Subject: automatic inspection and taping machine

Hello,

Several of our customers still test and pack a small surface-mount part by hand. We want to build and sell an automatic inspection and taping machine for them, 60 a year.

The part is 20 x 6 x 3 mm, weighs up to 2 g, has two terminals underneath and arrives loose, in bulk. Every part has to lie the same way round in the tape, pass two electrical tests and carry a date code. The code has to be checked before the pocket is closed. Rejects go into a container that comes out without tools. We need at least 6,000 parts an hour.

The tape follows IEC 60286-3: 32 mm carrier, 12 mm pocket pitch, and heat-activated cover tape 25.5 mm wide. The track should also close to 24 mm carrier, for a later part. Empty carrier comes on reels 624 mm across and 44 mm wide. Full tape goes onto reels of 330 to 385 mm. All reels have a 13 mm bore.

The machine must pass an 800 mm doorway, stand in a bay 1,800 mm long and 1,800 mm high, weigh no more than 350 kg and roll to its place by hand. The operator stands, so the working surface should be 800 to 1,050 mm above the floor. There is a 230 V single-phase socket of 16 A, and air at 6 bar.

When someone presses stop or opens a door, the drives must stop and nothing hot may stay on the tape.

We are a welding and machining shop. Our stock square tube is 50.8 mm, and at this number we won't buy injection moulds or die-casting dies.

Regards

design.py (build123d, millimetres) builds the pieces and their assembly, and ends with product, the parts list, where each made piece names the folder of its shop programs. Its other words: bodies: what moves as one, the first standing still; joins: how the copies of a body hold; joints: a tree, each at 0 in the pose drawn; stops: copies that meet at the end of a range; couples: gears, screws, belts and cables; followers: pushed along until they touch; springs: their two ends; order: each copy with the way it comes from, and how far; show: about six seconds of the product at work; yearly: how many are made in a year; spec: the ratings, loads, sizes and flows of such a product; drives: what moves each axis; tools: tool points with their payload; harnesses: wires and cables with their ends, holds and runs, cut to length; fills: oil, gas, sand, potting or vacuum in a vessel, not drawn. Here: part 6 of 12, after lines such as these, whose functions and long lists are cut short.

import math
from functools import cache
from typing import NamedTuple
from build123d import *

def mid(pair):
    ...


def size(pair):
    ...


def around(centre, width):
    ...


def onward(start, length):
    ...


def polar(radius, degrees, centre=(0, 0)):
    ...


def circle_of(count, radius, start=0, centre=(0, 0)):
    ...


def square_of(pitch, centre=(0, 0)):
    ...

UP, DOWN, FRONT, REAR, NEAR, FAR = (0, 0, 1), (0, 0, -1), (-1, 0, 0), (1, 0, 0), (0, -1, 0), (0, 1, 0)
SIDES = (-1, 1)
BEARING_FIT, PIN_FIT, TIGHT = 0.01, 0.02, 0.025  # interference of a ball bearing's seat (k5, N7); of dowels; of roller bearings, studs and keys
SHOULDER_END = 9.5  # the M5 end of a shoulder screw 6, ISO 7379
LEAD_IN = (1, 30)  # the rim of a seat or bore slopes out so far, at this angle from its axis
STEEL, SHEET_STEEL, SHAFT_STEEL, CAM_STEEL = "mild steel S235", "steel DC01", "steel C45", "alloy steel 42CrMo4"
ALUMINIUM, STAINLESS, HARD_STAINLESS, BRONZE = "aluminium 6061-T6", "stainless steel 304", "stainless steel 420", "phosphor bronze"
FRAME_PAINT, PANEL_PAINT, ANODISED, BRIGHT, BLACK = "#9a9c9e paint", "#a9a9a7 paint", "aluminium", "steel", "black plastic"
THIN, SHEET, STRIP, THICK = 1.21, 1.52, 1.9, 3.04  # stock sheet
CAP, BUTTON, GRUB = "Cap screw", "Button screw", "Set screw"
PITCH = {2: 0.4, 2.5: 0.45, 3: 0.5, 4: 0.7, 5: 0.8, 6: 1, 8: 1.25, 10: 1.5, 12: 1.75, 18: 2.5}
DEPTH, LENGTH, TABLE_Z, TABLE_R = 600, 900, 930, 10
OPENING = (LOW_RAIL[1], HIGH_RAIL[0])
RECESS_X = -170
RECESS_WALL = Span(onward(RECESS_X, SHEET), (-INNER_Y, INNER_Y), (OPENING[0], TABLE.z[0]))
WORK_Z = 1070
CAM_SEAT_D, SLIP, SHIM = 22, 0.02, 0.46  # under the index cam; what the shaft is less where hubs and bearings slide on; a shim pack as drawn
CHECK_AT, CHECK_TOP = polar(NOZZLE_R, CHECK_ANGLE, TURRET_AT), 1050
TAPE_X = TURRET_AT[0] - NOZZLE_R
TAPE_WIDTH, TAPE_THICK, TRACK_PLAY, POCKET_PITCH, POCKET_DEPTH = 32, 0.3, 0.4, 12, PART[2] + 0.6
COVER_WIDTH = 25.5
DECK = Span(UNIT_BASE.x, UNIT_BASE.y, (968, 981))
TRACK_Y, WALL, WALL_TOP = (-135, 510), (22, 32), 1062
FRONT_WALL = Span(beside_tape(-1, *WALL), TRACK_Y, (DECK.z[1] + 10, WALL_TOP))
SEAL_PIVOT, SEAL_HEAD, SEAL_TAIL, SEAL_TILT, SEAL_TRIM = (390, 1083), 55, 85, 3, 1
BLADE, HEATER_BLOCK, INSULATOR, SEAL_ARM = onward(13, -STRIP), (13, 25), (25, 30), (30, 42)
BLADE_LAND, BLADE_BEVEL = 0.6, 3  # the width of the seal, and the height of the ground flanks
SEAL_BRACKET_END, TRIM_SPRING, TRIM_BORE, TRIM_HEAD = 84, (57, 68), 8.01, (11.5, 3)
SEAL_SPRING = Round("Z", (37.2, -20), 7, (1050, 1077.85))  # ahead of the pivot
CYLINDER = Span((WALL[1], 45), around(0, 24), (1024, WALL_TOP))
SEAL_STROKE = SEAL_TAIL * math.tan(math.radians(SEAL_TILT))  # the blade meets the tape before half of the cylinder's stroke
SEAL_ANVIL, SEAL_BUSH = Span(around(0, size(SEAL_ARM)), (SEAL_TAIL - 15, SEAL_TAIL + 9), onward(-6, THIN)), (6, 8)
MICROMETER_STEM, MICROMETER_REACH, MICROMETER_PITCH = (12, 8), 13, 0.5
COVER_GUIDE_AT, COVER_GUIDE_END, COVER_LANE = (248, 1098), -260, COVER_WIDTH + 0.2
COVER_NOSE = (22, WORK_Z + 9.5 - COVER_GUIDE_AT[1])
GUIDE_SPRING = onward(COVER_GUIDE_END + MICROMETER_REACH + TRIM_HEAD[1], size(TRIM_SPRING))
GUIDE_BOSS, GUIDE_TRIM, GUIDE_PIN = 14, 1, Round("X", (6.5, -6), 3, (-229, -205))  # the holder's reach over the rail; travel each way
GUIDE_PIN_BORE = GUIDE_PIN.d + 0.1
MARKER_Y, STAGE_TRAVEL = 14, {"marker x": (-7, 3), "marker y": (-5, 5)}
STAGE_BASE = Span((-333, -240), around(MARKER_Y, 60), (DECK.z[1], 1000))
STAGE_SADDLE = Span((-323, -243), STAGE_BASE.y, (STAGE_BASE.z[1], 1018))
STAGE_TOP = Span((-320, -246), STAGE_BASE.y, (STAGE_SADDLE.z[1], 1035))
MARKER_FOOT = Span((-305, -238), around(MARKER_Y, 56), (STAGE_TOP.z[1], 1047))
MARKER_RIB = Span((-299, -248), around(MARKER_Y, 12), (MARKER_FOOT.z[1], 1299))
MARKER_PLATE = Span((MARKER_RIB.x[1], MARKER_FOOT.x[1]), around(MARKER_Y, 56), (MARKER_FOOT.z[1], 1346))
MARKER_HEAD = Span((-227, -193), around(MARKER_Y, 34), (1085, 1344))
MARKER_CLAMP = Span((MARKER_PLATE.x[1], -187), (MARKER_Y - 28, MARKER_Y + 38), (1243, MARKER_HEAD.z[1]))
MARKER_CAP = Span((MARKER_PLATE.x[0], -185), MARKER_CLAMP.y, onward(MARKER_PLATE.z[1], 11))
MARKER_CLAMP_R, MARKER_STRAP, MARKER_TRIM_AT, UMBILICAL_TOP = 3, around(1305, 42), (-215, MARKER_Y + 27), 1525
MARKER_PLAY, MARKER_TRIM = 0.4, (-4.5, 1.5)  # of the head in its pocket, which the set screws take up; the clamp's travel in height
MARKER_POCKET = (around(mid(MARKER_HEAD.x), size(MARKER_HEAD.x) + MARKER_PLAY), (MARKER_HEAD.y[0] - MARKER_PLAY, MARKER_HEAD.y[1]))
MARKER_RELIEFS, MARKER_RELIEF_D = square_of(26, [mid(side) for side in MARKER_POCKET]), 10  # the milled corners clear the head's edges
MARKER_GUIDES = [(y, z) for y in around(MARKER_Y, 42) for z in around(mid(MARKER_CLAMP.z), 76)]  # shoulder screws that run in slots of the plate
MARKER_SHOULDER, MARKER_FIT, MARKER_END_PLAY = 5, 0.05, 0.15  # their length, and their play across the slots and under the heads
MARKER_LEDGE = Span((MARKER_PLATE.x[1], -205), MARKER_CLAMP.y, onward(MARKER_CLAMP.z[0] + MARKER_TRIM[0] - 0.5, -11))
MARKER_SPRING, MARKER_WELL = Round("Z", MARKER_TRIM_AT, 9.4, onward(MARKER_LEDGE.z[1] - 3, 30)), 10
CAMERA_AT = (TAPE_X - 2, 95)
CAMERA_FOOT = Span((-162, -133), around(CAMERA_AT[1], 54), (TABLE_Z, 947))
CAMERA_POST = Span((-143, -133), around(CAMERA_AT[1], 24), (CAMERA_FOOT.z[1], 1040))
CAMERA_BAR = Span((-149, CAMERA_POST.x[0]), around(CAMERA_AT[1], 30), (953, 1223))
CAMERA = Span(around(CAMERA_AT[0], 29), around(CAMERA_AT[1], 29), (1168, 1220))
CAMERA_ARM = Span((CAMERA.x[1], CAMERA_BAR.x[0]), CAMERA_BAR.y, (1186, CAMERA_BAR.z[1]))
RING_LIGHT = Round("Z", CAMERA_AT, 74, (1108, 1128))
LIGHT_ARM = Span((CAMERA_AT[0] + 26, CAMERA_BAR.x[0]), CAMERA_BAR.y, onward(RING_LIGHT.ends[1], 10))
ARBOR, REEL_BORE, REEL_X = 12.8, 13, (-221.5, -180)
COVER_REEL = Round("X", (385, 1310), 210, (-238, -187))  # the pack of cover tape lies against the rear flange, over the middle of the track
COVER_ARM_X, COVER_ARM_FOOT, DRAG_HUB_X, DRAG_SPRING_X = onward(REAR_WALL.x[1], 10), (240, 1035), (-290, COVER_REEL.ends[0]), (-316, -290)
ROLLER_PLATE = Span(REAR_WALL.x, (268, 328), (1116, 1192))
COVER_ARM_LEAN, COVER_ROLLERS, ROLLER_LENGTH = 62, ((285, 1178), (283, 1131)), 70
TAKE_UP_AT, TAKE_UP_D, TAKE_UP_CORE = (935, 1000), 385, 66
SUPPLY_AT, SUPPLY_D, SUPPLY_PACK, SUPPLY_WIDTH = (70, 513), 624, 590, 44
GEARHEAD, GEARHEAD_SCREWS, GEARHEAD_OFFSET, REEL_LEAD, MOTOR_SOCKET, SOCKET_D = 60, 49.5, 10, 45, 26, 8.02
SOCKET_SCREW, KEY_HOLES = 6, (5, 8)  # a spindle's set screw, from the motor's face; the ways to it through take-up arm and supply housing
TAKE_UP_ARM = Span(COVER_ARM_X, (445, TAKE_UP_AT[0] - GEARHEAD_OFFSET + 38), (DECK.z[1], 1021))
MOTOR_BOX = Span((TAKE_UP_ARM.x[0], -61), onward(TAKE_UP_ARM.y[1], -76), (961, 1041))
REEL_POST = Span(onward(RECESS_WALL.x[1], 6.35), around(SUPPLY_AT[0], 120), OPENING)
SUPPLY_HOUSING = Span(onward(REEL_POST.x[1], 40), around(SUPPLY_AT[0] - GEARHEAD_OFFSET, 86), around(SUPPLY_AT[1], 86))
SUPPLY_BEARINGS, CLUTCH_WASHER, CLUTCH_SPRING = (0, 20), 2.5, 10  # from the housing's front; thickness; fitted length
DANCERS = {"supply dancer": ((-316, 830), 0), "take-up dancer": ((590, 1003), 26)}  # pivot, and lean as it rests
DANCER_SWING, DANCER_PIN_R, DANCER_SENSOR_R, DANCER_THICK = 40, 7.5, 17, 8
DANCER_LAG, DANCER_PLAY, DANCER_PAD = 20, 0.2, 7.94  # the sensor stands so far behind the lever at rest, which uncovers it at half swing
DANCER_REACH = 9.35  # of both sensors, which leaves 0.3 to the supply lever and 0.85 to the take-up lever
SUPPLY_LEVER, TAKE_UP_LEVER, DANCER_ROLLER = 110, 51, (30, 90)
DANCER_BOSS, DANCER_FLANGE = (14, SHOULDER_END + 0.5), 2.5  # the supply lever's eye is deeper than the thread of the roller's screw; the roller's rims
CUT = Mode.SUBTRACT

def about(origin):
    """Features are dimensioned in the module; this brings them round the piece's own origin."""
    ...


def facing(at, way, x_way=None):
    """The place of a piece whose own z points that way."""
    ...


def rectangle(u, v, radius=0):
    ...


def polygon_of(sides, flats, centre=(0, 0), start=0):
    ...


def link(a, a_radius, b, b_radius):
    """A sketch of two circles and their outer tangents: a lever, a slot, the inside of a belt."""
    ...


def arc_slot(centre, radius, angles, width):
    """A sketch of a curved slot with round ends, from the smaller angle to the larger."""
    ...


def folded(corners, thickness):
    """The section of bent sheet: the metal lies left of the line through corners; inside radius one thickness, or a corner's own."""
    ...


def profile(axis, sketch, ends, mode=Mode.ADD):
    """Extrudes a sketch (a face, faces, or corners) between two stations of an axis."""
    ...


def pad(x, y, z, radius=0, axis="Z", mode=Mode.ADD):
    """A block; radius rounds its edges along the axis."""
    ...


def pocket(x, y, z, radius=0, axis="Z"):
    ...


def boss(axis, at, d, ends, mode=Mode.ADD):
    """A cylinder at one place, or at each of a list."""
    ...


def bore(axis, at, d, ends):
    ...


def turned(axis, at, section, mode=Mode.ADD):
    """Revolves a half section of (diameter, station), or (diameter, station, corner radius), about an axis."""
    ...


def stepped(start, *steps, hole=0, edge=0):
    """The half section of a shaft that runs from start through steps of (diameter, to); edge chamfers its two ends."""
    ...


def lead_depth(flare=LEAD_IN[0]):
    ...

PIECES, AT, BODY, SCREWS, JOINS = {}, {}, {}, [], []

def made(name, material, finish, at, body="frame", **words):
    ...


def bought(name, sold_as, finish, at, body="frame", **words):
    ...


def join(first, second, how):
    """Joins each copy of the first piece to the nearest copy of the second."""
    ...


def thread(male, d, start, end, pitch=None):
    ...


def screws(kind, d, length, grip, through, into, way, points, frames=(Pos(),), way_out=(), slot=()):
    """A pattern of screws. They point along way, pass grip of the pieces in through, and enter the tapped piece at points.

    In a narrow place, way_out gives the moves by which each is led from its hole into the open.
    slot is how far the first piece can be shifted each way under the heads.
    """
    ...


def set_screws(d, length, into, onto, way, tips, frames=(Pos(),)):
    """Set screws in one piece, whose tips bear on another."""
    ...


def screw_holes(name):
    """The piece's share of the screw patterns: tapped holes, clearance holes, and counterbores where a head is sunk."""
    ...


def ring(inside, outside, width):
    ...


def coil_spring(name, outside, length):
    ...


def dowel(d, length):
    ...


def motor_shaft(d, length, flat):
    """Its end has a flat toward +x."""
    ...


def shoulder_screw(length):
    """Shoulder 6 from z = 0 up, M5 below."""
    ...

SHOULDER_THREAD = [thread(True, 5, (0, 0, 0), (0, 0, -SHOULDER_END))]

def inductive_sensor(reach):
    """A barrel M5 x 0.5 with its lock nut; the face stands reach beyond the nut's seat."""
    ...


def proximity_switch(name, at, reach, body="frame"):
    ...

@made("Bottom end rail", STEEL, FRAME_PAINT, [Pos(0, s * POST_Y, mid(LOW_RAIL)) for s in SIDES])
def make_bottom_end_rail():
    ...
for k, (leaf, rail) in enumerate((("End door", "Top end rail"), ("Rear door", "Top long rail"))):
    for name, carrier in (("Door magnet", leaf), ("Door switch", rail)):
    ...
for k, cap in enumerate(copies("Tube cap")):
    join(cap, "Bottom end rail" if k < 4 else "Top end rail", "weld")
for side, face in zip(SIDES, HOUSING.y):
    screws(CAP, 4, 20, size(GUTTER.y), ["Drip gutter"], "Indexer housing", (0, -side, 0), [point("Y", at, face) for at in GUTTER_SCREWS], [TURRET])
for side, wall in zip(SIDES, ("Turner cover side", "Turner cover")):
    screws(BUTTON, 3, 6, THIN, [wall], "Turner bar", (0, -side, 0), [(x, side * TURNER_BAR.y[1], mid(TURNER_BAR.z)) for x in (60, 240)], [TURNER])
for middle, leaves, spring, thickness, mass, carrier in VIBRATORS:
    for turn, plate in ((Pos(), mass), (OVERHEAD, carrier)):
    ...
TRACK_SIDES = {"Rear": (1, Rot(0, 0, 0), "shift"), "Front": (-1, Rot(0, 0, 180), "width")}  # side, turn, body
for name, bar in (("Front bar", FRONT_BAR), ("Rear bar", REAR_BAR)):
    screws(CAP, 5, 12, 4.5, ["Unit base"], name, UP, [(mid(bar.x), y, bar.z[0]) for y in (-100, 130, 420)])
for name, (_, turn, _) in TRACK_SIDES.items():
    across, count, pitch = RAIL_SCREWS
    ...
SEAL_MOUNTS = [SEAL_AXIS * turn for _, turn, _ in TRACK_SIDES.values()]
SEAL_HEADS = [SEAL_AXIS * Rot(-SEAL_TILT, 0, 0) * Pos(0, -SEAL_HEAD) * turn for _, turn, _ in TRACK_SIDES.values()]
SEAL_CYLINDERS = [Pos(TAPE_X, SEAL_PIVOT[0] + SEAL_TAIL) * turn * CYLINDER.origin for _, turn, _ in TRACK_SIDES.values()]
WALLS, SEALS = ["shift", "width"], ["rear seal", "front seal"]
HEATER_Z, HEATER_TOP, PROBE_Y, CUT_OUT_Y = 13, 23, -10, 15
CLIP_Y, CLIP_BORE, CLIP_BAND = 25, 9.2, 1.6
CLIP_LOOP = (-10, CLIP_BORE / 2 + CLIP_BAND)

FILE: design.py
@bought("Lead clip", "P-clip 9, stainless steel with silicone cushion", "stainless steel",
        [at * Pos(0, CLIP_Y, 6) * turn for at, (_, turn, _) in zip(AT["Seal arm"], TRACK_SIDES.values())], SEALS, grams=3)
def make_lead_clip():  # it rocks with the head, so that the leads flex in their long loop and not where they are hot
    with BuildPart() as part:
        pad((CLIP_LOOP[0], 5), around(0, 10), (0, CLIP_BAND))
        boss("Y", CLIP_LOOP, CLIP_BORE + 2 * CLIP_BAND, around(0, 10))
        bore("Y", CLIP_LOOP, CLIP_BORE, around(0, 10))
        screw_holes("Lead clip")
    return part.part


@made("Seal spring", "spring steel", BRIGHT,
      [Pos(TAPE_X + side * SEAL_SPRING.at[0], SEAL_PIVOT[0] + SEAL_SPRING.at[1], SEAL_SPRING.ends[0]) for side, _, _ in TRACK_SIDES.values()], WALLS)
def make_seal_spring():  # 48 to 55 N: with the air off it lifts the hot blade and still pushes the piston home with 10 N, twice the seals' friction
    return coil_spring("Seal spring", SEAL_SPRING.d, size(SEAL_SPRING.ends))


@made("Seal insulator", "PEEK", "beige plastic", [at * Pos(mid(INSULATOR), 0) for at in SEAL_HEADS], SEALS)
def make_seal_insulator():
    with BuildPart() as part:
        pad(around(0, size(INSULATOR)), around(0, 50), (-6, 14))
        screw_holes("Seal insulator")
    return part.part


@made("Heater block", "brass C360", "brass", [at * Pos(mid(HEATER_BLOCK), 0) for at in SEAL_HEADS], SEALS)
def make_heater_block():
    with BuildPart() as part:
        pad(around(0, size(HEATER_BLOCK)), around(0, 50), (-6, HEATER_TOP))
        bore("Y", (0, HEATER_Z), 6, around(0, 50))
        bore("Z", [(0, PROBE_Y), (0, CUT_OUT_Y)], 4, onward(HEATER_TOP, -5))  # M4 for the thermocouple and the cut-out
        screw_holes("Heater block")
    return part.part


@made("Seal blade", HARD_STAINLESS, "stainless steel", [at * Pos(mid(BLADE), 0) for at in SEAL_HEADS], SEALS)
def make_seal_blade():
    edge, half = WORK_Z - SEAL_PIVOT[1], size(BLADE) / 2
    flank = [(BLADE_LAND / 2, edge), (half, edge + BLADE_BEVEL), (half, 12)]
    with BuildPart() as part:
        profile("Y", flank + [(-x, z) for x, z in flank[::-1]], around(0, 3 * POCKET_PITCH))
        screw_holes("Seal blade")
    return part.part


@bought("Heater", "cartridge heater 6 x 50, 230 V 100 W", "stainless steel",
        [at * facing((0, 25 * side, HEATER_Z), (0, -side, 0)) for at, side in zip(AT["Heater block"], SIDES)], SEALS, grams=8)
def make_heater():
    with BuildPart() as part:
        turned("Z", (0, 0), stepped(0, (6, 50), (5, 56)))
    return part.part


@bought("Thermocouple", "screw-in thermocouple type K, M4", "stainless steel", [at * Pos(0, PROBE_Y, HEATER_TOP) for at in AT["Heater block"]], SEALS, grams=2,
        threads=[thread(True, 4, (0, 0, 0), (0, 0, -3.8))])
def make_thermocouple():
    with BuildPart() as part:
        boss("Z", (0, 0), 4, (-3.8, 7))
        profile("Z", polygon_of(6, 7), (0, 3))
    return part.part


@bought("Heater cut-out", "ceramic limit thermostat with M4 stud and lead, opens at 280 C, manual reset, 250 V 10 A", "white plastic",
        [at * Pos(0, CUT_OUT_Y, HEATER_TOP) for at in AT["Heater block"]], SEALS, grams=6, material="steatite", threads=PIECES["Thermocouple"]["threads"])
def make_heater_cut_out():  # in series with the heater: it opens if the relay sticks or the thermocouple comes out
    with BuildPart() as part:
        turned("Z", (0, 0), stepped(-3.8, (4, 0), (13, 11), edge=0.4))
        profile("Z", polygon_of(6, 14, start=30), (0, 3))
    return part.part


@bought("Seal cylinder", "free-mount air cylinder, bore 10, stroke 10, 0.6 MPa", ANODISED, SEAL_CYLINDERS, WALLS, grams=32)
def make_seal_cylinder():
    with BuildPart() as part:
        with about(CYLINDER.origin):
            pad(*CYLINDER, 1)
        bore("Z", (0, 0), 4.06, (14, size(CYLINDER.z)))
        bore("X", (0, 7), 5, (1, size(CYLINDER.x)))  # M5 port
        screw_holes("Seal cylinder")
    return part.part


@bought("Seal cylinder rod", "free-mount air cylinder, bore 10, stroke 10, 0.6 MPa", BRIGHT, SEAL_CYLINDERS, ["rear ram", "front ram"], grams=3)
def make_seal_cylinder_rod():
    tip = SEAL_PIVOT[1] - 6.01 - SEAL_STROKE - CYLINDER.z[0]
    with BuildPart() as part:
        boss("Z", (0, 0), 4, (14, tip + 1))
        with Locations((0, 0, tip - 20)):
            Sphere(20, mode=Mode.INTERSECT)  # crowned
    return part.part


@made("Guide holder", ALUMINIUM, ANODISED, Pos(FRONT_WALL.x[0], *COVER_GUIDE_AT), "width")
def make_guide_holder():
    end = COVER_GUIDE_END - FRONT_WALL.x[0]
    with BuildPart() as part:
        profile("Y", [(0, -66), (0, -10, 4), (GUIDE_BOSS, -10), (GUIDE_BOSS, 11), (end, 11), (end, -10), (-10, -10, 4), (-10, -66)], around(0, 20))
        turned("X", (0, 0), stepped(end, (MICROMETER_STEM[0], GUIDE_SPRING[1] - FRONT_WALL.x[0]), (TRIM_BORE, GUIDE_BOSS)), CUT)
        bore("X", GUIDE_PIN.at, GUIDE_PIN_BORE, (2, GUIDE_BOSS))
        screw_holes("Guide holder")
    return part.part


@made("Guide rod", HARD_STAINLESS, "stainless steel", Pos(TAPE_X - COVER_LANE / 2 - STRIP, *COVER_GUIDE_AT), "guide trim")
def make_guide_rod():  # it slides in the holder, and a spring under its head makes it follow the micrometer both ways
    shoulder, end = around(TAPE_X, COVER_LANE + 2 * STRIP)
    with BuildPart() as part, about(Pos(shoulder, 0)):
        turned("X", (0, 0), stepped(COVER_GUIDE_END + MICROMETER_REACH, (TRIM_HEAD[0], GUIDE_SPRING[0]), (8 - SLIP, shoulder), (6 - SLIP, end), edge=0.3))
    return part.part


@bought("Guide pin", "ISO2338 3x24", BRIGHT, Pos(0, *COVER_GUIDE_AT) * facing(GUIDE_PIN.origin.position, REAR), "guide trim")
def make_guide_pin():  # keeps the guide from turning under the cover tape's pull
    return dowel(GUIDE_PIN.d, size(GUIDE_PIN.ends))

@made("Cover guide", STAINLESS, "stainless steel", Pos(TAPE_X, *COVER_GUIDE_AT), "guide trim")
def make_cover_guide():  # the cover tape runs round its nose, between the cheeks
    with BuildPart() as part:
        profile("X", link((0, 0), 8, COVER_NOSE, 5), around(0, COVER_LANE))
        bore("X", (0, 0), 6, around(0, COVER_LANE))
        bore("X", GUIDE_PIN.at, GUIDE_PIN.d - PIN_FIT, (-COVER_LANE / 2, GUIDE_PIN.ends[1] - TAPE_X + 2))
        screw_holes("Cover guide")
    return part.part

@made("Guide cheek", STAINLESS, "stainless steel", [AT["Cover guide"][0] * Pos(x, 0) for x in around(0, COVER_LANE + STRIP)], "guide trim")
def make_guide_cheek():
    with BuildPart() as part:
        profile("X", link((0, 0), 9, COVER_NOSE, 6), around(0, STRIP))
        bore("X", (0, 0), 6.2, around(0, STRIP))
        bore("X", GUIDE_PIN.at, GUIDE_PIN.d + 0.3, around(0, STRIP))
        screw_holes("Guide cheek")
    return part.part


MICROMETERS = [at * facing((SEAL_BRACKET_END, 0, 0), REAR, UP) for at in SEAL_MOUNTS]
MICROMETERS += [facing((COVER_GUIDE_END, *COVER_GUIDE_AT), FRONT, UP), facing((*MARKER_TRIM_AT, MARKER_CAP.z[1]), UP, FAR)]


@bought("Micrometer sleeve", "micrometer head 6.5 mm", "chrome", MICROMETERS, WALLS + ["width", "marker y"], grams=11,
        threads=[thread(False, 5, (0, 0, 8), (0, 0, 20), MICROMETER_PITCH)])
def make_micrometer_sleeve():
    with BuildPart() as part:
        turned("Z", (0, 0), stepped(-MICROMETER_STEM[1], (MICROMETER_STEM[0], 0), (13, 1.5), (9.5, 20), hole=5))
        for z in range(3, 8):
            pocket((4.5, 5), around(0, 4), around(z, 0.2))  # millimetre ticks
    return part.part


@bought("Micrometer thimble", "micrometer head 6.5 mm", "chrome", MICROMETERS, [f"{name} micrometer" for name in ("rear", "front", "guide", "marker")], grams=24,
        threads=[thread(True, 5, (0, 0, 4), (0, 0, 25), MICROMETER_PITCH)])
def make_micrometer_thimble():
    with BuildPart() as part:
        turned("Z", (0, 0), [(0, -MICROMETER_REACH), (5, -MICROMETER_REACH), (5, 25), (9.6, 25), (9.6, 8), (10.6, 8), (12, 12), (12, 23),
                             (11, 23), (11, 24), (13, 24), (13, 39), (11, 40), (0, 40)])
        bore("Z", circle_of(10, 5.8), 0.6, (8.5, 12))  # ticks
    return part.part


for name, mount, head, cylinder in zip(TRACK_SIDES, SEAL_MOUNTS, SEAL_HEADS, SEAL_CYLINDERS):
    screws(CAP, 4, 20, 13, ["Seal bracket"], f"{name} wall", FRONT, [(WALL[1], y, -36) for y in around(0, 28)], [mount])
    screws(CAP, 3, 25, size(SEAL_ARM) + size(INSULATOR), ["Seal arm", "Seal insulator"], "Heater block", FRONT, [(INSULATOR[0], y, 0) for y in around(0, 38)], [head])
    screws(BUTTON, 3, 8, size(BLADE), ["Seal blade"], "Heater block", REAR, [(BLADE[1], y, 3) for y in around(0, 20)], [head],
           slot=(0, 0, 0.8))  # tightened while the cylinder holds the blade down, so that it lies level on the tape
    screws(CAP, 3, 16, 9.5, ["Seal cylinder"], f"{name} wall", FRONT, [(-size(CYLINDER.x) / 2, y, 20) for y in around(0, 15)], [cylinder])
screws(BUTTON, 3, 6, THIN, ["Seal anvil"], "Seal arm", UP, [(0, SEAL_TAIL - 9, SEAL_ANVIL.z[1])], AT["Seal arm"])
screws(BUTTON, 3, 6, CLIP_BAND, ["Lead clip"], "Seal arm", DOWN, [(0, 0, 0)], AT["Lead clip"])
join("Seal bush", "Seal arm", "press")
join("Guide pin", "Cover guide", "press")
screws(CAP, 4, 12, 5, ["Guide holder"], "Front wall", REAR, [(0, 0, z) for z in (-59, -47)], AT["Guide holder"])
for side in SIDES:
    screws(BUTTON, 3, 6, STRIP, ["Guide cheek"], "Cover guide", (-side, 0, 0), [(side * COVER_LANE / 2, *[0.6 * v for v in COVER_NOSE])], AT["Cover guide"])
set_screws(3, 5, "Heater block", "Heater", DOWN, [(0, 0, HEATER_Z + 3)], AT["Heater block"])
set_screws(3, 5, "Cover guide", "Guide rod", DOWN, [(0, 0, 3)], AT["Cover guide"])
for holder, at in zip(["Seal bracket", "Seal bracket", "Guide holder"], MICROMETERS):
    set_screws(3, 5, holder, "Micrometer sleeve", FRONT, [(MICROMETER_STEM[0] / 2, 0, -4)], [at])


# ======================================================================================================================
# Marker and camera
# ======================================================================================================================

STAGE = "dovetail XY stage 60 with rack and pinion, self-locking"


def dovetail(centre, level, play=0):
    return [(centre - 12 - play, level), (centre + 12 + play, level), (centre + 16 + play, level + 7 + play), (centre - 16 - play, level + 7 + play)]


@bought("Stage base", STAGE, "grey paint", STAGE_BASE.origin, "shift", grams=270)
def make_stage_base():
    x, y, z = STAGE_BASE
    with BuildPart() as part:
        with about(STAGE_BASE.origin):
            pad(x, y, z, 2)
            profile("X", dovetail(MARKER_Y, z[1]), x)
            profile("Z", link(*[v for end in STAGE_TRAVEL["marker x"] for v in ((mid(x) + end, y[1] - 7), 2)]), (z[1] - 4, z[1]), CUT)
            turned("Y", (mid(x), mid(z) + 1), stepped(y[0], (8, y[0] - 5), (18, y[0] - 17), edge=1))  # knob
        screw_holes("Stage base")
    return part.part


@bought("Stage saddle", STAGE, "grey paint", STAGE_SADDLE.origin, "marker x", grams=220)
def make_stage_saddle():
    x, y, z = STAGE_SADDLE
    with BuildPart() as part, about(STAGE_SADDLE.origin):
        pad(x, y, z, 2)
        profile("X", dovetail(MARKER_Y, z[0], 0.06), x, CUT)
        profile("Y", dovetail(mid(x), z[1]), y)
        boss("Z", (mid(STAGE_BASE.x), y[1] - 7), 3.96, (z[0] - 3, z[0]))
        profile("Z", link(*[v for end in STAGE_TRAVEL["marker y"] for v in ((x[1] - 12, MARKER_Y + end), 2)]), (z[1] - 4, z[1]), CUT)
        turned("X", (MARKER_Y, z[1]), stepped(x[0] + 2, (9, x[0] - 21), (24, x[0] - 33), (33, x[0] - 38), edge=1))  # knob
    return part.part


@bought("Stage top", STAGE, "grey paint", STAGE_TOP.origin, "marker y", grams=160)
def make_stage_top():
    x, y, z = STAGE_TOP
    with BuildPart() as part:
        with about(STAGE_TOP.origin):
            pad(x, y, z, 2)
            profile("Y", dovetail(mid(STAGE_SADDLE.x), z[0], 0.06), y, CUT)
            boss("Z", (STAGE_SADDLE.x[1] - 12, MARKER_Y), 3.96, (z[0] - 3, z[0]))
            turned("X", (MARKER_Y + 18, z[1] - 5), stepped(x[0], (7, x[0] - 7), edge=0.7))  # lock screw
        screw_holes("Stage top")
    return part.part


@made("Marker foot", ALUMINIUM, ANODISED, MARKER_FOOT.origin, "marker y")
def make_marker_foot():
    with BuildPart() as part:
        with about(MARKER_FOOT.origin):
            pad(*MARKER_FOOT)
        screw_holes("Marker foot")
    return part.part


@made("Marker rib", ALUMINIUM, ANODISED, MARKER_RIB.origin, "marker y")
def make_marker_rib():
    x, y, z = MARKER_RIB
    with BuildPart() as part:
        with about(MARKER_RIB.origin):
            profile("Y", [(x[0], z[0]), (x[1], z[0]), (x[1], z[1]), (x[0] + 14, z[1]), (x[0], z[1] - 14)], y)
        screw_holes("Marker rib")
    return part.part


@made("Marker plate", ALUMINIUM, ANODISED, MARKER_PLATE.origin, "marker y")
def make_marker_plate():
    with BuildPart() as part:
        with about(MARKER_PLATE.origin):
            pad(*MARKER_PLATE)
            front, back = MARKER_PLATE.x
            for radius, to in ((3 + MARKER_FIT / 2, back), (5.25, back - MARKER_SHOULDER + MARKER_END_PLAY)):
                profile("X", [link((y, z + MARKER_TRIM[0] - 0.5), radius, (y, z + MARKER_TRIM[1] + 0.5), radius) for y, z in MARKER_GUIDES], (front, to), CUT)
        screw_holes("Marker plate")
    return part.part


@made("Marker clamp", ALUMINIUM, ANODISED, MARKER_CLAMP.origin, "marker trim")
def make_marker_clamp():
    with BuildPart() as part:
        with about(MARKER_CLAMP.origin):
            pad(*MARKER_CLAMP)
            pocket(*MARKER_POCKET, MARKER_CLAMP.z, MARKER_CLAMP_R)
            top = part.faces().sort_by(Axis.Z)[-1]
            chamfer(top.inner_wires()[0].edges(), LEAD_IN[0], lead_depth(), reference=top)
            bore("Z", MARKER_RELIEFS, MARKER_RELIEF_D, MARKER_CLAMP.z)
            bore("Z", MARKER_SPRING.at, MARKER_WELL, MARKER_SPRING.ends)
            for ends in zip(MARKER_CLAMP.z, MARKER_STRAP):
                pocket(MARKER_CLAMP.x, onward(MARKER_CLAMP.y[0], 1), sorted(ends))
            bore("X", MARKER_GUIDES, 5, onward(MARKER_CLAMP.x[0], SHOULDER_END + 2 * PITCH[5]))  # M5
        screw_holes("Marker clamp")
    return part.part


@bought("Marker guide screw", "shoulder screw 6 x 5, M5", "blackened steel", [facing((MARKER_CLAMP.x[0], *at), FRONT) for at in MARKER_GUIDES], "marker trim",
        grams=4, threads=SHOULDER_THREAD)
def make_marker_guide_screw():
    return shoulder_screw(MARKER_SHOULDER)


@made("Marker ledge", ALUMINIUM, ANODISED, MARKER_LEDGE.origin, "marker y")
def make_marker_ledge():
    (x, y, z), (beside, behind) = MARKER_LEDGE, (MARKER_HEAD.x[0] - 1, MARKER_HEAD.y[1] + 2)
    with BuildPart() as part:
        with about(MARKER_LEDGE.origin):
            profile("Z", [(x[0], y[0]), (beside, y[0]), (beside, behind, 5), (x[1], behind), (x[1], y[1]), (x[0], y[1])], z)
            bore("Z", MARKER_SPRING.at, MARKER_WELL, MARKER_SPRING.ends)
        screw_holes("Marker ledge")
    return part.part


@made("Marker spring", "spring steel", BRIGHT, MARKER_SPRING.origin, "marker y")
def make_marker_spring():  # 31 to 47 N, against the 13 N that clamp and head weigh
    return coil_spring("Marker spring", MARKER_SPRING.d, size(MARKER_SPRING.ends))


@made("Marker cap", ALUMINIUM, ANODISED, MARKER_CAP.origin, "marker y")
def make_marker_cap():
    with BuildPart() as part:
        with about(MARKER_CAP.origin):
            pad(*MARKER_CAP)
            profile("Z", link((mid(MARKER_HEAD.x), MARKER_Y), 12.5, (MARKER_CAP.x[1], MARKER_Y), 12.5), MARKER_CAP.z, CUT)
            bore("Z", MARKER_TRIM_AT, MICROMETER_STEM[0], MARKER_CAP.z)
        screw_holes("Marker cap")
    return part.part


@bought("Inkjet head", "inkjet print head with umbilical, 24 V 20 W", "stainless steel", MARKER_HEAD.origin, "marker trim", grams=620)
def make_inkjet_head():
    top = size(MARKER_HEAD.z)
    with BuildPart() as part:
        with about(MARKER_HEAD.origin):
            pad(*MARKER_HEAD, 4)
        turned("Z", (0, 0), stepped(top, (24, top + 52), edge=0.5))
        pocket(around(TAPE_X - mid(MARKER_HEAD.x), 12), around(0, 2), (0, 10), 1)  # the drops are deflected to one side, and leave by this slit over the part's middle
    return part.part


@bought("Inkjet umbilical", "inkjet print head with umbilical, 24 V 20 W", "light grey plastic", MARKER_HEAD.origin * Pos(0, 0, size(MARKER_HEAD.z) + 52),
        "marker trim", grams=70)
def make_inkjet_umbilical():  # it goes on to the ink unit, which stands apart
    rise = UMBILICAL_TOP - 10 - AT["Inkjet umbilical"][0].position.Z
    with BuildPart() as part:
        with BuildLine(Plane.YZ):
            FilletPolyline((0, 0), (0, rise), (60, rise), radius=45)
        with BuildSketch():
            Circle(10)
        sweep()
    return part.part


@made("Camera foot", ALUMINIUM, ANODISED, CAMERA_FOOT.origin)
def make_camera_foot():
    with BuildPart() as part:
        with about(CAMERA_FOOT.origin):
            pad(*CAMERA_FOOT)
        screw_holes("Camera foot")
    return part.part


@made("Camera post", ALUMINIUM, ANODISED, CAMERA_POST.origin)
def make_camera_post():
    with BuildPart() as part:
        with about(CAMERA_POST.origin):
            pad(*CAMERA_POST)
        screw_holes("Camera post")
    return part.part


@made("Camera bar", STEEL, "nickel", CAMERA_BAR.origin)
def make_camera_bar():
    with BuildPart() as part:
        with about(CAMERA_BAR.origin):
            pad(*CAMERA_BAR)
        screw_holes("Camera bar")
    return part.part


@made("Camera arm", ALUMINIUM, ANODISED, CAMERA_ARM.origin)
def make_camera_arm():
    with BuildPart() as part:
        with about(CAMERA_ARM.origin):
            pad(*CAMERA_ARM)
        screw_holes("Camera arm")
    return part.part


@made("Light arm", ALUMINIUM, ANODISED, LIGHT_ARM.origin)
def make_light_arm():
    with BuildPart() as part:
        with about(LIGHT_ARM.origin):
            pad(*LIGHT_ARM)
        screw_holes("Light arm")
    return part.part


@bought("Camera", "industrial camera 29 x 29 with C mount and USB lead, 5 V 3 W", "dark grey paint", CAMERA.origin, grams=95,
        threads=[thread(False, 25.4, (0, 0, 0), (0, 0, 5), 0.794)])
def make_camera():
    top = size(CAMERA.z)
    with BuildPart() as part:
        with BuildLine(Plane.XZ):
            FilletPolyline((0, top), (0, top + 35), (-24, top + 35), (-24, top), radius=11.5)
        with BuildSketch(Plane.XY.offset(top)):
            Circle(3)
        sweep()
        with about(CAMERA.origin):
            pad(*CAMERA, 2)
        boss("Z", (0, 0), 14, (top, top + 11))
        boss("Z", (-24, 0), 13, (top - 14, top + 2))  # the lead's socket
        bore("Z", (0, 0), 25.4, (0, 5))
        screw_holes("Camera")
    return part.part


@bought("Lens ring", "C-mount spacer ring 1 mm", "black anodised aluminium", CAMERA.origin * Pos(0, 0, -1), grams=1)
def make_lens_ring():  # lets the lens focus on the tape, 63 away: at 0.13 times the 1/3 inch sensor sees 36 x 27
    return ring(25.6, 28, 1)


@bought("Lens", "C-mount lens 12 mm", "black paint", AT["Lens ring"], grams=45, threads=[thread(True, 25.4, (0, 0, 0), (0, 0, 4), 0.794)])
def make_lens():
    with BuildPart() as part:
        turned("Z", (0, 0), stepped(-34, (25, -22), (29, -16), (26, -13), (29, -6), (27, 0), (25.4, 4), edge=0.5))
        bore("Z", (0, 0), 20, (-34, -31))
    return part.part


@bought("Ring light", "LED ring light 74, 24 V 5 W", "dark grey paint", RING_LIGHT.origin, grams=110)
def make_ring_light():
    height = size(RING_LIGHT.ends)
    with BuildPart() as part:
        turned("Z", (0, 0), [(66, 0), (RING_LIGHT.d, 0), (RING_LIGHT.d, height), (32, height), (32, height - 6)])
        screw_holes("Ring light")
    return part.part


@bought("Part sensor", "diffuse photoelectric sensor M4, 24 V", "nickel", Pos(*CHECK_AT, CHECK_TOP), grams=3, threads=[thread(True, 4, (0, 0, 0), (0, 0, -12))])
def make_part_sensor():
    with BuildPart() as part:
        boss("Z", (0, 0), 4, (-12, 10))
        profile("Z", polygon_of(6, 7), (0, 2.4))
    return part.part


screws(CAP, 4, 16, 8, ["Deck"], "Stage base", UP, [(*at, DECK.z[1]) for at in square_of(36, (-270, MARKER_Y))])
screws(CAP, 4, 12, 6, ["Marker foot"], "Stage top", DOWN, [(*at, STAGE_TOP.z[1]) for at in square_of(38, (-278, MARKER_Y))])
screws(CAP, 5, 16, 6, ["Marker foot"], "Marker rib", UP, [(x, MARKER_Y, MARKER_RIB.z[0]) for x in around(mid(MARKER_RIB.x), 32)])
screws(CAP, 5, 16, 4.5, ["Marker plate"], "Marker rib", FRONT, [(MARKER_RIB.x[1], MARKER_Y, z) for z in (1080, 1180, 1280)])
screws(CAP, 4, 12, 5, ["Marker plate"], "Marker ledge", REAR, [(MARKER_LEDGE.x[0], y, mid(MARKER_LEDGE.z)) for y in around(MARKER_Y, 44)])
screws(CAP, 4, 16, 6, ["Marker cap"], "Marker plate", DOWN, [(mid(MARKER_PLATE.x), y, MARKER_CAP.z[0]) for y in around(MARKER_Y, 30)])
set_screws(6, 12, "Marker clamp", "Inkjet head", FAR, [(x, MARKER_HEAD.y[0], mid(MARKER_STRAP)) for x in around(mid(MARKER_HEAD.x) - 2, 16)])
set_screws(3, 5, "Marker cap", "Micrometer sleeve", FRONT, [(MICROMETER_STEM[0] / 2, 0, -4)], MICROMETERS[3:])
screws(CAP, 5, 20, 11, ["Camera foot"], "Top plate", DOWN, [(mid(CAMERA_FOOT.x) - 4, y, TABLE_Z) for y in around(CAMERA_AT[1], 42)])
screws(CAP, 4, 20, 12, ["Camera foot"], "Camera post", UP, [(mid(CAMERA_POST.x), y, CAMERA_POST.z[0]) for y in around(CAMERA_AT[1], 14)])
screws(CAP, 5, 16, size(CAMERA_POST.x), ["Camera post"], "Camera bar", FRONT, [(CAMERA_POST.x[0], CAMERA_AT[1], z) for z in (1002, 1022)], slot=(0, 0, 5))
for name, arm in (("Camera arm", CAMERA_ARM), ("Light arm", LIGHT_ARM)):
    screws(BUTTON, 4, 12, size(CAMERA_BAR.x), ["Camera bar"], name, FRONT, [(CAMERA_BAR.x[0], y, mid(arm.z)) for y in around(CAMERA_AT[1], 18)])
screws(CAP, 3, 25, 21, ["Camera arm"], "Camera", FRONT, [(CAMERA.x[1], CAMERA_AT[1], z) for z in around(1203, 20)])
screws(CAP, 3, 12, 6, ["Light arm"], "Ring light", DOWN, [(CAMERA_AT[0] + 31, y, LIGHT_ARM.z[0]) for y in around(CAMERA_AT[1], 16)])


# ======================================================================================================================
# Reels, dancers and the tape
# ======================================================================================================================

def on_axle(at, x):
    """The place of a piece on a reel's axle, its z toward the operator."""
    return facing((x, *at), FRONT, UP)


@made("Cover arm", ALUMINIUM, ANODISED, Pos(COVER_ARM_X[0], *COVER_ARM_FOOT), "shift")
def make_cover_arm():
    with BuildPart() as part:
        with about(AT["Cover arm"][0]):
            profile("X", link(COVER_ARM_FOOT, 22, COVER_REEL.at, 15), COVER_ARM_X)
            boss("X", COVER_REEL.at, 50, COVER_ARM_X)
            fillet(part.edges(Select.NEW).filter_by(Axis.X), 4)
            bore("X", COVER_REEL.at, 12, COVER_ARM_X)
        screw_holes("Cover arm")
    return part.part


@made("Cover spindle", "stainless steel 303", "stainless steel", Pos(COVER_ARM_X[0], *COVER_REEL.at), "shift")
def make_cover_spindle():
    thread_from = DRAG_SPRING_X[1] - 4
    with BuildPart() as part, about(Pos(COVER_ARM_X[0], 0)):
        turned("X", (0, 0), stepped(-140, (12, COVER_ARM_X[0]), (ARBOR, thread_from), (12, -350), edge=1))  # M12 at the front
        pocket((thread_from, DRAG_HUB_X[1] - 4), around(0, ARBOR), (5.5, ARBOR))  # the flat keeps the drag hub from turning
    return part.part


@made("Cover collar", ALUMINIUM, ANODISED, on_axle(COVER_REEL.at, COVER_ARM_X[0]), "shift")
def make_cover_collar():
    length = COVER_ARM_X[0] - COVER_REEL.ends[1]
    with BuildPart() as part:
        turned("Z", (0, 0), stepped(0, (38, 10), (18, length - 3), (38, length), hole=REEL_BORE, edge=0.5))
        screw_holes("Cover collar")
    return part.part


@bought("Cover reel", "reel of cover tape, bore 13", "#b9bdb4 plastic", COVER_REEL.origin, "cover reel", grams=300, prop=True)
def make_cover_reel():
    width = size(COVER_REEL.ends)
    with BuildPart() as part:
        turned("X", (0, 0), stepped(0, (COVER_REEL.d, 2), (50, width - 2), (COVER_REEL.d, width), hole=REEL_BORE))
    return part.part


@made("Drag hub", ALUMINIUM, ANODISED, on_axle(COVER_REEL.at, DRAG_HUB_X[1]), "shift")
def make_drag_hub():
    length = size(DRAG_HUB_X)
    with BuildPart() as part:
        turned("Z", (0, 0), stepped(0, (68, length), hole=REEL_BORE, edge=0.5))
        turned("Z", (0, 0), rectangle((24, 58), (length - 6, length)), CUT)
        turned("X", (0, 20), stepped(0, (5, 22), (5.5, 34)), CUT)
    return part.part


@bought("Thumb screw", "knurled screw M5 x 45", "blackened steel", AT["Drag hub"][0] * facing((50.5, 0, 20), REAR), "shift", grams=14,
        threads=[thread(True, 5, (0, 0, 0), (0, 0, -45))])
def make_thumb_screw():
    with BuildPart() as part:
        turned("Z", (0, 0), stepped(-45, (5, 0), (10, 3), (16, 8), edge=0.5))
    return part.part


@made("Drag spring", "spring steel", BRIGHT, on_axle(COVER_REEL.at, DRAG_SPRING_X[1]), "shift")
def make_drag_spring():
    return ring(13.2, 15.2, size(DRAG_SPRING_X))


@bought("Drag nut", "knurled round nut M12", "nickel", [on_axle(COVER_REEL.at, DRAG_SPRING_X[0] - 5 * k) for k in (0, 1)], "shift", grams=8,
        threads=[thread(False, 12, (0, 0, 0), (0, 0, 5))])
def make_drag_nut():  # the second locks the first
    with BuildPart() as part:
        turned("Z", (0, 0), stepped(0, (20, 5), hole=12, edge=0.5))
    return part.part


@made("Roller plate", ALUMINIUM, ANODISED, ROLLER_PLATE.origin, "shift")
def make_roller_plate():
    with BuildPart() as part:
        with about(ROLLER_PLATE.origin):
            pad(*ROLLER_PLATE, 6, "X")
            bore("X", list(COVER_ROLLERS), 5, ROLLER_PLATE.x)
        screw_holes("Roller plate")
    return part.part


@bought("Roller screw", "shoulder screw 6 x 70, M5", "blackened steel", [on_axle(at, ROLLER_PLATE.x[0]) for at in COVER_ROLLERS], "shift",
        grams=19, threads=SHOULDER_THREAD)
def make_roller_screw():
    return shoulder_screw(ROLLER_LENGTH)


@made("Upper roller", ALUMINIUM, ANODISED, AT["Roller screw"][0], "upper roller")
def make_upper_roller():
    lane = around(ROLLER_PLATE.x[0] - TAPE_X, COVER_WIDTH + 0.5)
    with BuildPart() as part:
        turned("Z", (0, 0), stepped(0.2, (24, lane[0] - 4), (38, lane[0]), (24, lane[1]), (38, lane[1] + 4), (24, ROLLER_LENGTH - 0.2), hole=6.1, edge=0.5))
    return part.part


@made("Lower roller", "brass C360", "nickel", AT["Roller screw"][1], "lower roller")
def make_lower_roller():
    with BuildPart() as part:
        turned("Z", (0, 0), stepped(0.2, (11, ROLLER_LENGTH - 0.2), hole=6.1, edge=0.5))
    return part.part


@made("Take-up arm", ALUMINIUM, ANODISED, TAKE_UP_ARM.origin, "shift")
def make_take_up_arm():
    (x, y, z), (_, head, high) = TAKE_UP_ARM, MOTOR_BOX
    with BuildPart() as part:
        with about(TAKE_UP_ARM.origin):
            profile("X", [(y[0], z[0]), (head[0], z[0], 7), (head[0], high[0]), (head[1], high[0]), (head[1], high[1], 2), (head[0], high[1], 2),
                          (head[0], z[1], 7), (y[0], z[1])], x)
            bore("X", TAKE_UP_AT, 24, x)
            bore("Z", (x[1] - SOCKET_SCREW, TAKE_UP_AT[0]), KEY_HOLES[0], (TAKE_UP_AT[1], high[1]))
            dancer_holes(*DANCERS["take-up dancer"], x)
        screw_holes("Take-up arm")
    return part.part


REEL_MOTORS = [on_axle(TAKE_UP_AT, TAKE_UP_ARM.x[1]), on_axle(SUPPLY_AT, SUPPLY_HOUSING.x[1])]
REEL_MOTOR = "geared motor, 60 frame, 230 V 6 W, 30 rpm, 1.4 N m"


@bought("Reel motor case", REEL_MOTOR, "grey paint", REEL_MOTORS, ["shift", "frame"], grams=1050)
def make_reel_motor_case():
    with BuildPart() as part:
        pad(around(0, GEARHEAD), around(-GEARHEAD_OFFSET, GEARHEAD), (-33, 0), 4)
        turned("Z", (0, -GEARHEAD_OFFSET), stepped(-96, (GEARHEAD - 1, -30), edge=2))
        bore("Z", (0, 0), 8.06, (-20, 0))
        screw_holes("Reel motor case")
    return part.part


@bought("Reel motor shaft", REEL_MOTOR, BRIGHT, [at * Pos(0, 0, -20) for at in REEL_MOTORS], ["take-up", "supply"], grams=17)
def make_reel_motor_shaft():
    return motor_shaft(8, 44, 21)


def reel_spindle(name, *steps):
    """It sits on the motor's shaft; the arbor takes the 13 bore of IEC 60286-3."""
    with BuildPart() as part:
        turned("Z", (0, 0), stepped(1, *steps, edge=1))
        bore("Z", (0, 0), SOCKET_D, (0, MOTOR_SOCKET))
        screw_holes(name)
    return part.part


@made("Take-up spindle", "stainless steel 303", "stainless steel", REEL_MOTORS[0], "take-up")
def make_take_up_spindle():
    return reel_spindle("Take-up spindle", (20, 12), (14.03, 18), (ARBOR, 118))


@made("Supply spindle", "stainless steel 303", "stainless steel", REEL_MOTORS[1], "supply")
def make_supply_spindle():
    seat, shoulder = SUPPLY_HOUSING.x[1] - REEL_X[1] - 8, size(SUPPLY_HOUSING.x) - SUPPLY_BEARINGS[1] - 5
    return reel_spindle("Supply spindle", (19, shoulder - 2), (17.5, shoulder), (15 + BEARING_FIT, seat), (14.03, seat + 6), (ARBOR, seat + 154))


@made("Reel flange", ALUMINIUM, ANODISED, [on_axle(at, REEL_X[1] + 8) for at in (TAKE_UP_AT, SUPPLY_AT)], ["take-up", "supply"])
def make_reel_flange():
    with BuildPart() as part:
        turned("Z", (0, 0), stepped(0, (110, 6), hole=14, edge=0.5))
    return part.part


@made("Clutch felt", "felt", "grey felt", [at * Pos(0, 0, 6) for at in AT["Reel flange"]], ["take-up", "supply"])
def make_clutch_felt():  # the reel slips on it, which limits the pull on the tape
    return ring(14, 104, 2)


@bought("Take-up reel", "plastic reel 385 for 32 mm tape, bore 13", "#1257a6 plastic", on_axle(TAKE_UP_AT, REEL_X[1]), "take-up", grams=520, prop=True)
def make_take_up_reel():
    width = size(REEL_X)
    with BuildPart() as part:
        turned("Z", (0, 0), stepped(0, (TAKE_UP_D, 2.5), (TAKE_UP_CORE, width - 2.5), (TAKE_UP_D, width), hole=REEL_BORE))
        profile("Z", [link(polar(98, a), 6, polar(128, a), 6) for a in range(45, 360, 90)], (0, width), CUT)
    return part.part


@bought("Clutch washer", "ISO7089 M12", "zinc steel", [on_axle(TAKE_UP_AT, REEL_X[0]), on_axle(SUPPLY_AT, REEL_X[1] - SUPPLY_WIDTH)], ["take-up", "supply"])
def make_clutch_washer():
    return ring(13, 24, CLUTCH_WASHER)


@made("Clutch spring", "spring steel", BRIGHT, [at * Pos(0, 0, CLUTCH_WASHER) for at in AT["Clutch washer"]], ["take-up", "supply"])
def make_clutch_spring():  # presses the reel on the felt with 27 N, so that it slips at 0.3 N m
    return ring(13.6, 16.4, CLUTCH_SPRING)


@made("Reel collar", ALUMINIUM, ANODISED, AT["Clutch spring"][0], "take-up")
def make_reel_collar():
    with BuildPart() as part:
        turned("Z", (0, 0), stepped(1, (22, CLUTCH_SPRING + 7), hole=REEL_BORE, edge=0.5))
        bore("Z", (0, 0), 17, (0, CLUTCH_SPRING))
        screw_holes("Reel collar")
    return part.part


@made("Motor box", SHEET_STEEL, PANEL_PAINT, MOTOR_BOX.origin, "shift")
def make_motor_box():
    x, y, (low, top) = MOTOR_BOX.x, around(mid(MOTOR_BOX.y), size(MOTOR_BOX.y) + 2 * THIN), (MOTOR_BOX.z[0], MOTOR_BOX.z[1] + THIN)
    with BuildPart() as part:
        with about(MOTOR_BOX.origin):
            profile("X", folded([(y[1], low), (y[1], top), (y[0], top), (y[0], low)], THIN), (x[0], x[1] - 3))
            profile("Y", folded([(x[1], low), (x[1], top), (x[0], top)], THIN), around(mid(y), size(y) - 6))
            pocket(onward(x[0], 10.5), onward(y[0], THIN), (low, TAKE_UP_ARM.z[1] + 9))  # passes over the arm
            profile("Y", link((TAKE_UP_ARM.x[1] + REEL_LEAD, TAKE_UP_AT[1]), 7, (TAKE_UP_ARM.x[1] + REEL_LEAD, low), 7), onward(y[0], THIN), CUT)  # and the cable
        screw_holes("Motor box")
    return part.part


@made("Reel post", STEEL, FRAME_PAINT, REEL_POST.origin)
def make_reel_post():
    with BuildPart() as part:
        with about(REEL_POST.origin):
            pad(*REEL_POST)
            bore("X", SUPPLY_AT, 21, REEL_POST.x)
        screw_holes("Reel post")
    return part.part


@made("Supply housing", ALUMINIUM, ANODISED, SUPPLY_HOUSING.origin)
def make_supply_housing():
    with BuildPart() as part:
        with about(SUPPLY_HOUSING.origin):
            pad(*SUPPLY_HOUSING, 5, "X")
            front, back = SUPPLY_HOUSING.x
            turned("X", SUPPLY_AT, stepped(front, (24 - BEARING_FIT, front + SUPPLY_BEARINGS[1] + 5), (20.5, back)), CUT)
            bore("Z", (back - SOCKET_SCREW, SUPPLY_AT[0]), KEY_HOLES[1], (SUPPLY_AT[1], SUPPLY_HOUSING.z[1]))
        screw_holes("Supply housing")
    return part.part


@bought("Supply bearing inner", "BEARING 6802", BRIGHT, [facing((SUPPLY_HOUSING.x[0] + x, *SUPPLY_AT), REAR) for x in SUPPLY_BEARINGS[::-1]], "supply")
def make_supply_bearing_inner():
    return ring(15, 17.9, 5)


@bought("Supply bearing outer", "BEARING 6802", BRIGHT, AT["Supply bearing inner"])
def make_supply_bearing_outer():
    return ring(18, 24, 5)


@made("Supply spacer", ALUMINIUM, ANODISED, AT["Supply bearing outer"][1] * Pos(0, 0, 5))
def make_supply_spacer():  # between the outer rings
    return ring(20, 23.9, size(SUPPLY_BEARINGS) - 5)


@bought("Supply reel", "card reel of 32 mm carrier tape, bore 13", "#8e8550 paint", on_axle(SUPPLY_AT, REEL_X[1]), "supply", grams=3600, prop=True)
def make_supply_reel():
    with BuildPart() as part:
        turned("Z", (0, 0), stepped(0, (SUPPLY_D, 5), (SUPPLY_PACK, SUPPLY_WIDTH - 5), (SUPPLY_D, SUPPLY_WIDTH), hole=REEL_BORE))
        profile("Z", link((80, 0), 3, (215, 0), 3), onward(SUPPLY_WIDTH, -5), CUT)  # sight slot
    return part.part


@made("Supply clamp", ALUMINIUM, ANODISED, AT["Clutch washer"][1], "supply")
def make_supply_clamp():
    with BuildPart() as part:
        turned("Z", (0, 0), stepped(1, (100, 16), (60, 30), (100, 44), (50, 68), hole=REEL_BORE, edge=1))
        bore("Z", (0, 0), 25, (0, CLUTCH_WASHER + CLUTCH_SPRING))
        screw_holes("Supply clamp")
    return part.part


def dancer_sensor_at(pivot, lean):
    return polar(DANCER_SENSOR_R, lean - DANCER_LAG - 90, pivot)


def dancer_holes(pivot, lean, ends, over=0):
    """Pivot (M5), stop pin and sensor (M5 x 0.5) of a dancer."""
    bore("X", [pivot, dancer_sensor_at(pivot, lean)], 5 + over, ends)
    bore("X", polar(DANCER_PIN_R, lean + 90, pivot), 3 + (over or -PIN_FIT), ends)


def dancer_lever(length, half_width, eye, height=DANCER_THICK):
    """It hangs along -x from its pivot; a pin in the curved slot ends its swing."""
    with BuildPart() as part:
        profile("Z", link((0, 0), 11, (-length, 0), half_width), (0, DANCER_THICK))
        profile("Z", arc_slot((0, 0), DANCER_PIN_R, (1.5, DANCER_SWING - 1.5), 3.45), (0, DANCER_THICK), CUT)
        bore("Z", (0, 0), 6.1, (0, DANCER_THICK))
        if height > DANCER_THICK:
            boss("Z", (-length, 0), DANCER_BOSS[0], (DANCER_THICK, height))
        bore("Z", (-length, 0), eye, (0, height))
    return part.part


DANCER_PLACES = [on_axle(pivot, RECESS_X) * Rot(0, 0, -lean) for pivot, lean in DANCERS.values()]
DANCER_CARRIERS = ["frame", "shift"]


@made("Dancer pad", STEEL, FRAME_PAINT, Pos(RECESS_WALL.x[1], *DANCERS["supply dancer"][0]))
def make_dancer_pad():
    with BuildPart() as part:
        pad((0, DANCER_PAD), around(0, 40), (-30, OPENING[1] - DANCERS["supply dancer"][0][1]))
        dancer_holes((0, 0), 0, (0, DANCER_PAD))
    return part.part


@made("Supply lever", STEEL, "nickel", DANCER_PLACES[0] * Pos(0, 0, DANCER_PLAY), "supply dancer")
def make_supply_lever():
    return dancer_lever(SUPPLY_LEVER, 11, 5, DANCER_BOSS[1])

@made("Take-up lever", STEEL, "nickel", DANCER_PLACES[1] * Pos(0, 0, DANCER_PLAY), "take-up dancer")
def make_take_up_lever():  # hanging free, it lets the reel wind taut on its clutch; laid on a slack loop, it stops the motor as the loop shortens
    return dancer_lever(TAKE_UP_LEVER, 7, 8 - PIN_FIT)


@bought("Dancer washer", "ISO7089 M6", "zinc steel", DANCER_PLACES[1] * Pos(0, 0, 10 - 1.6), "shift")
def make_dancer_washer():
    return ring(6.4, 12, 1.6)


@bought("Dancer pivot", "shoulder screw 6 x 10, M5", "blackened steel", [DANCER_PLACES[0] * Pos(0, 0, -SHEET), DANCER_PLACES[1]], DANCER_CARRIERS,
        grams=6, threads=SHOULDER_THREAD)
def make_dancer_pivot():
    return shoulder_screw(10)


@bought("Dancer stop", "ISO2338 3x16", BRIGHT, [at * Pos(DANCER_PIN_R, 0, -9) for at in DANCER_PLACES], DANCER_CARRIERS)
def make_dancer_stop():
    return dowel(3, 16)


@proximity_switch("Dancer sensor", [on_axle(dancer_sensor_at(*dancer), x) for dancer, x in zip(DANCERS.values(), (RECESS_WALL.x[1] + DANCER_PAD, TAKE_UP_ARM.x[1]))],
                  DANCER_REACH, DANCER_CARRIERS)
def make_dancer_sensor():
    return inductive_sensor(DANCER_REACH)

@bought("Dancer rod", "ISO2338 8x60", BRIGHT, AT["Take-up lever"][0] * Pos(-TAKE_UP_LEVER, 0), "take-up dancer")
def make_dancer_rod():
    return dowel(8, 60)


@bought("Dancer screw", "shoulder screw 6 x 90, M5", "blackened steel", AT["Supply lever"][0] * Pos(-SUPPLY_LEVER, 0, DANCER_BOSS[1]), "supply dancer",
        grams=23, threads=SHOULDER_THREAD)
def make_dancer_screw():
    return shoulder_screw(DANCER_ROLLER[1])


@made("Dancer roller", "acetal (POM)", "white plastic", AT["Dancer screw"], "dancer roller")
def make_dancer_roller():
    d, length = DANCER_ROLLER
    with BuildPart() as part:
        turned("Z", (0, 0), stepped(0.2, (d + 10, DANCER_FLANGE), (d, length - DANCER_FLANGE), (d + 10, length - 0.2), hole=6.1, edge=0.5))
    return part.part
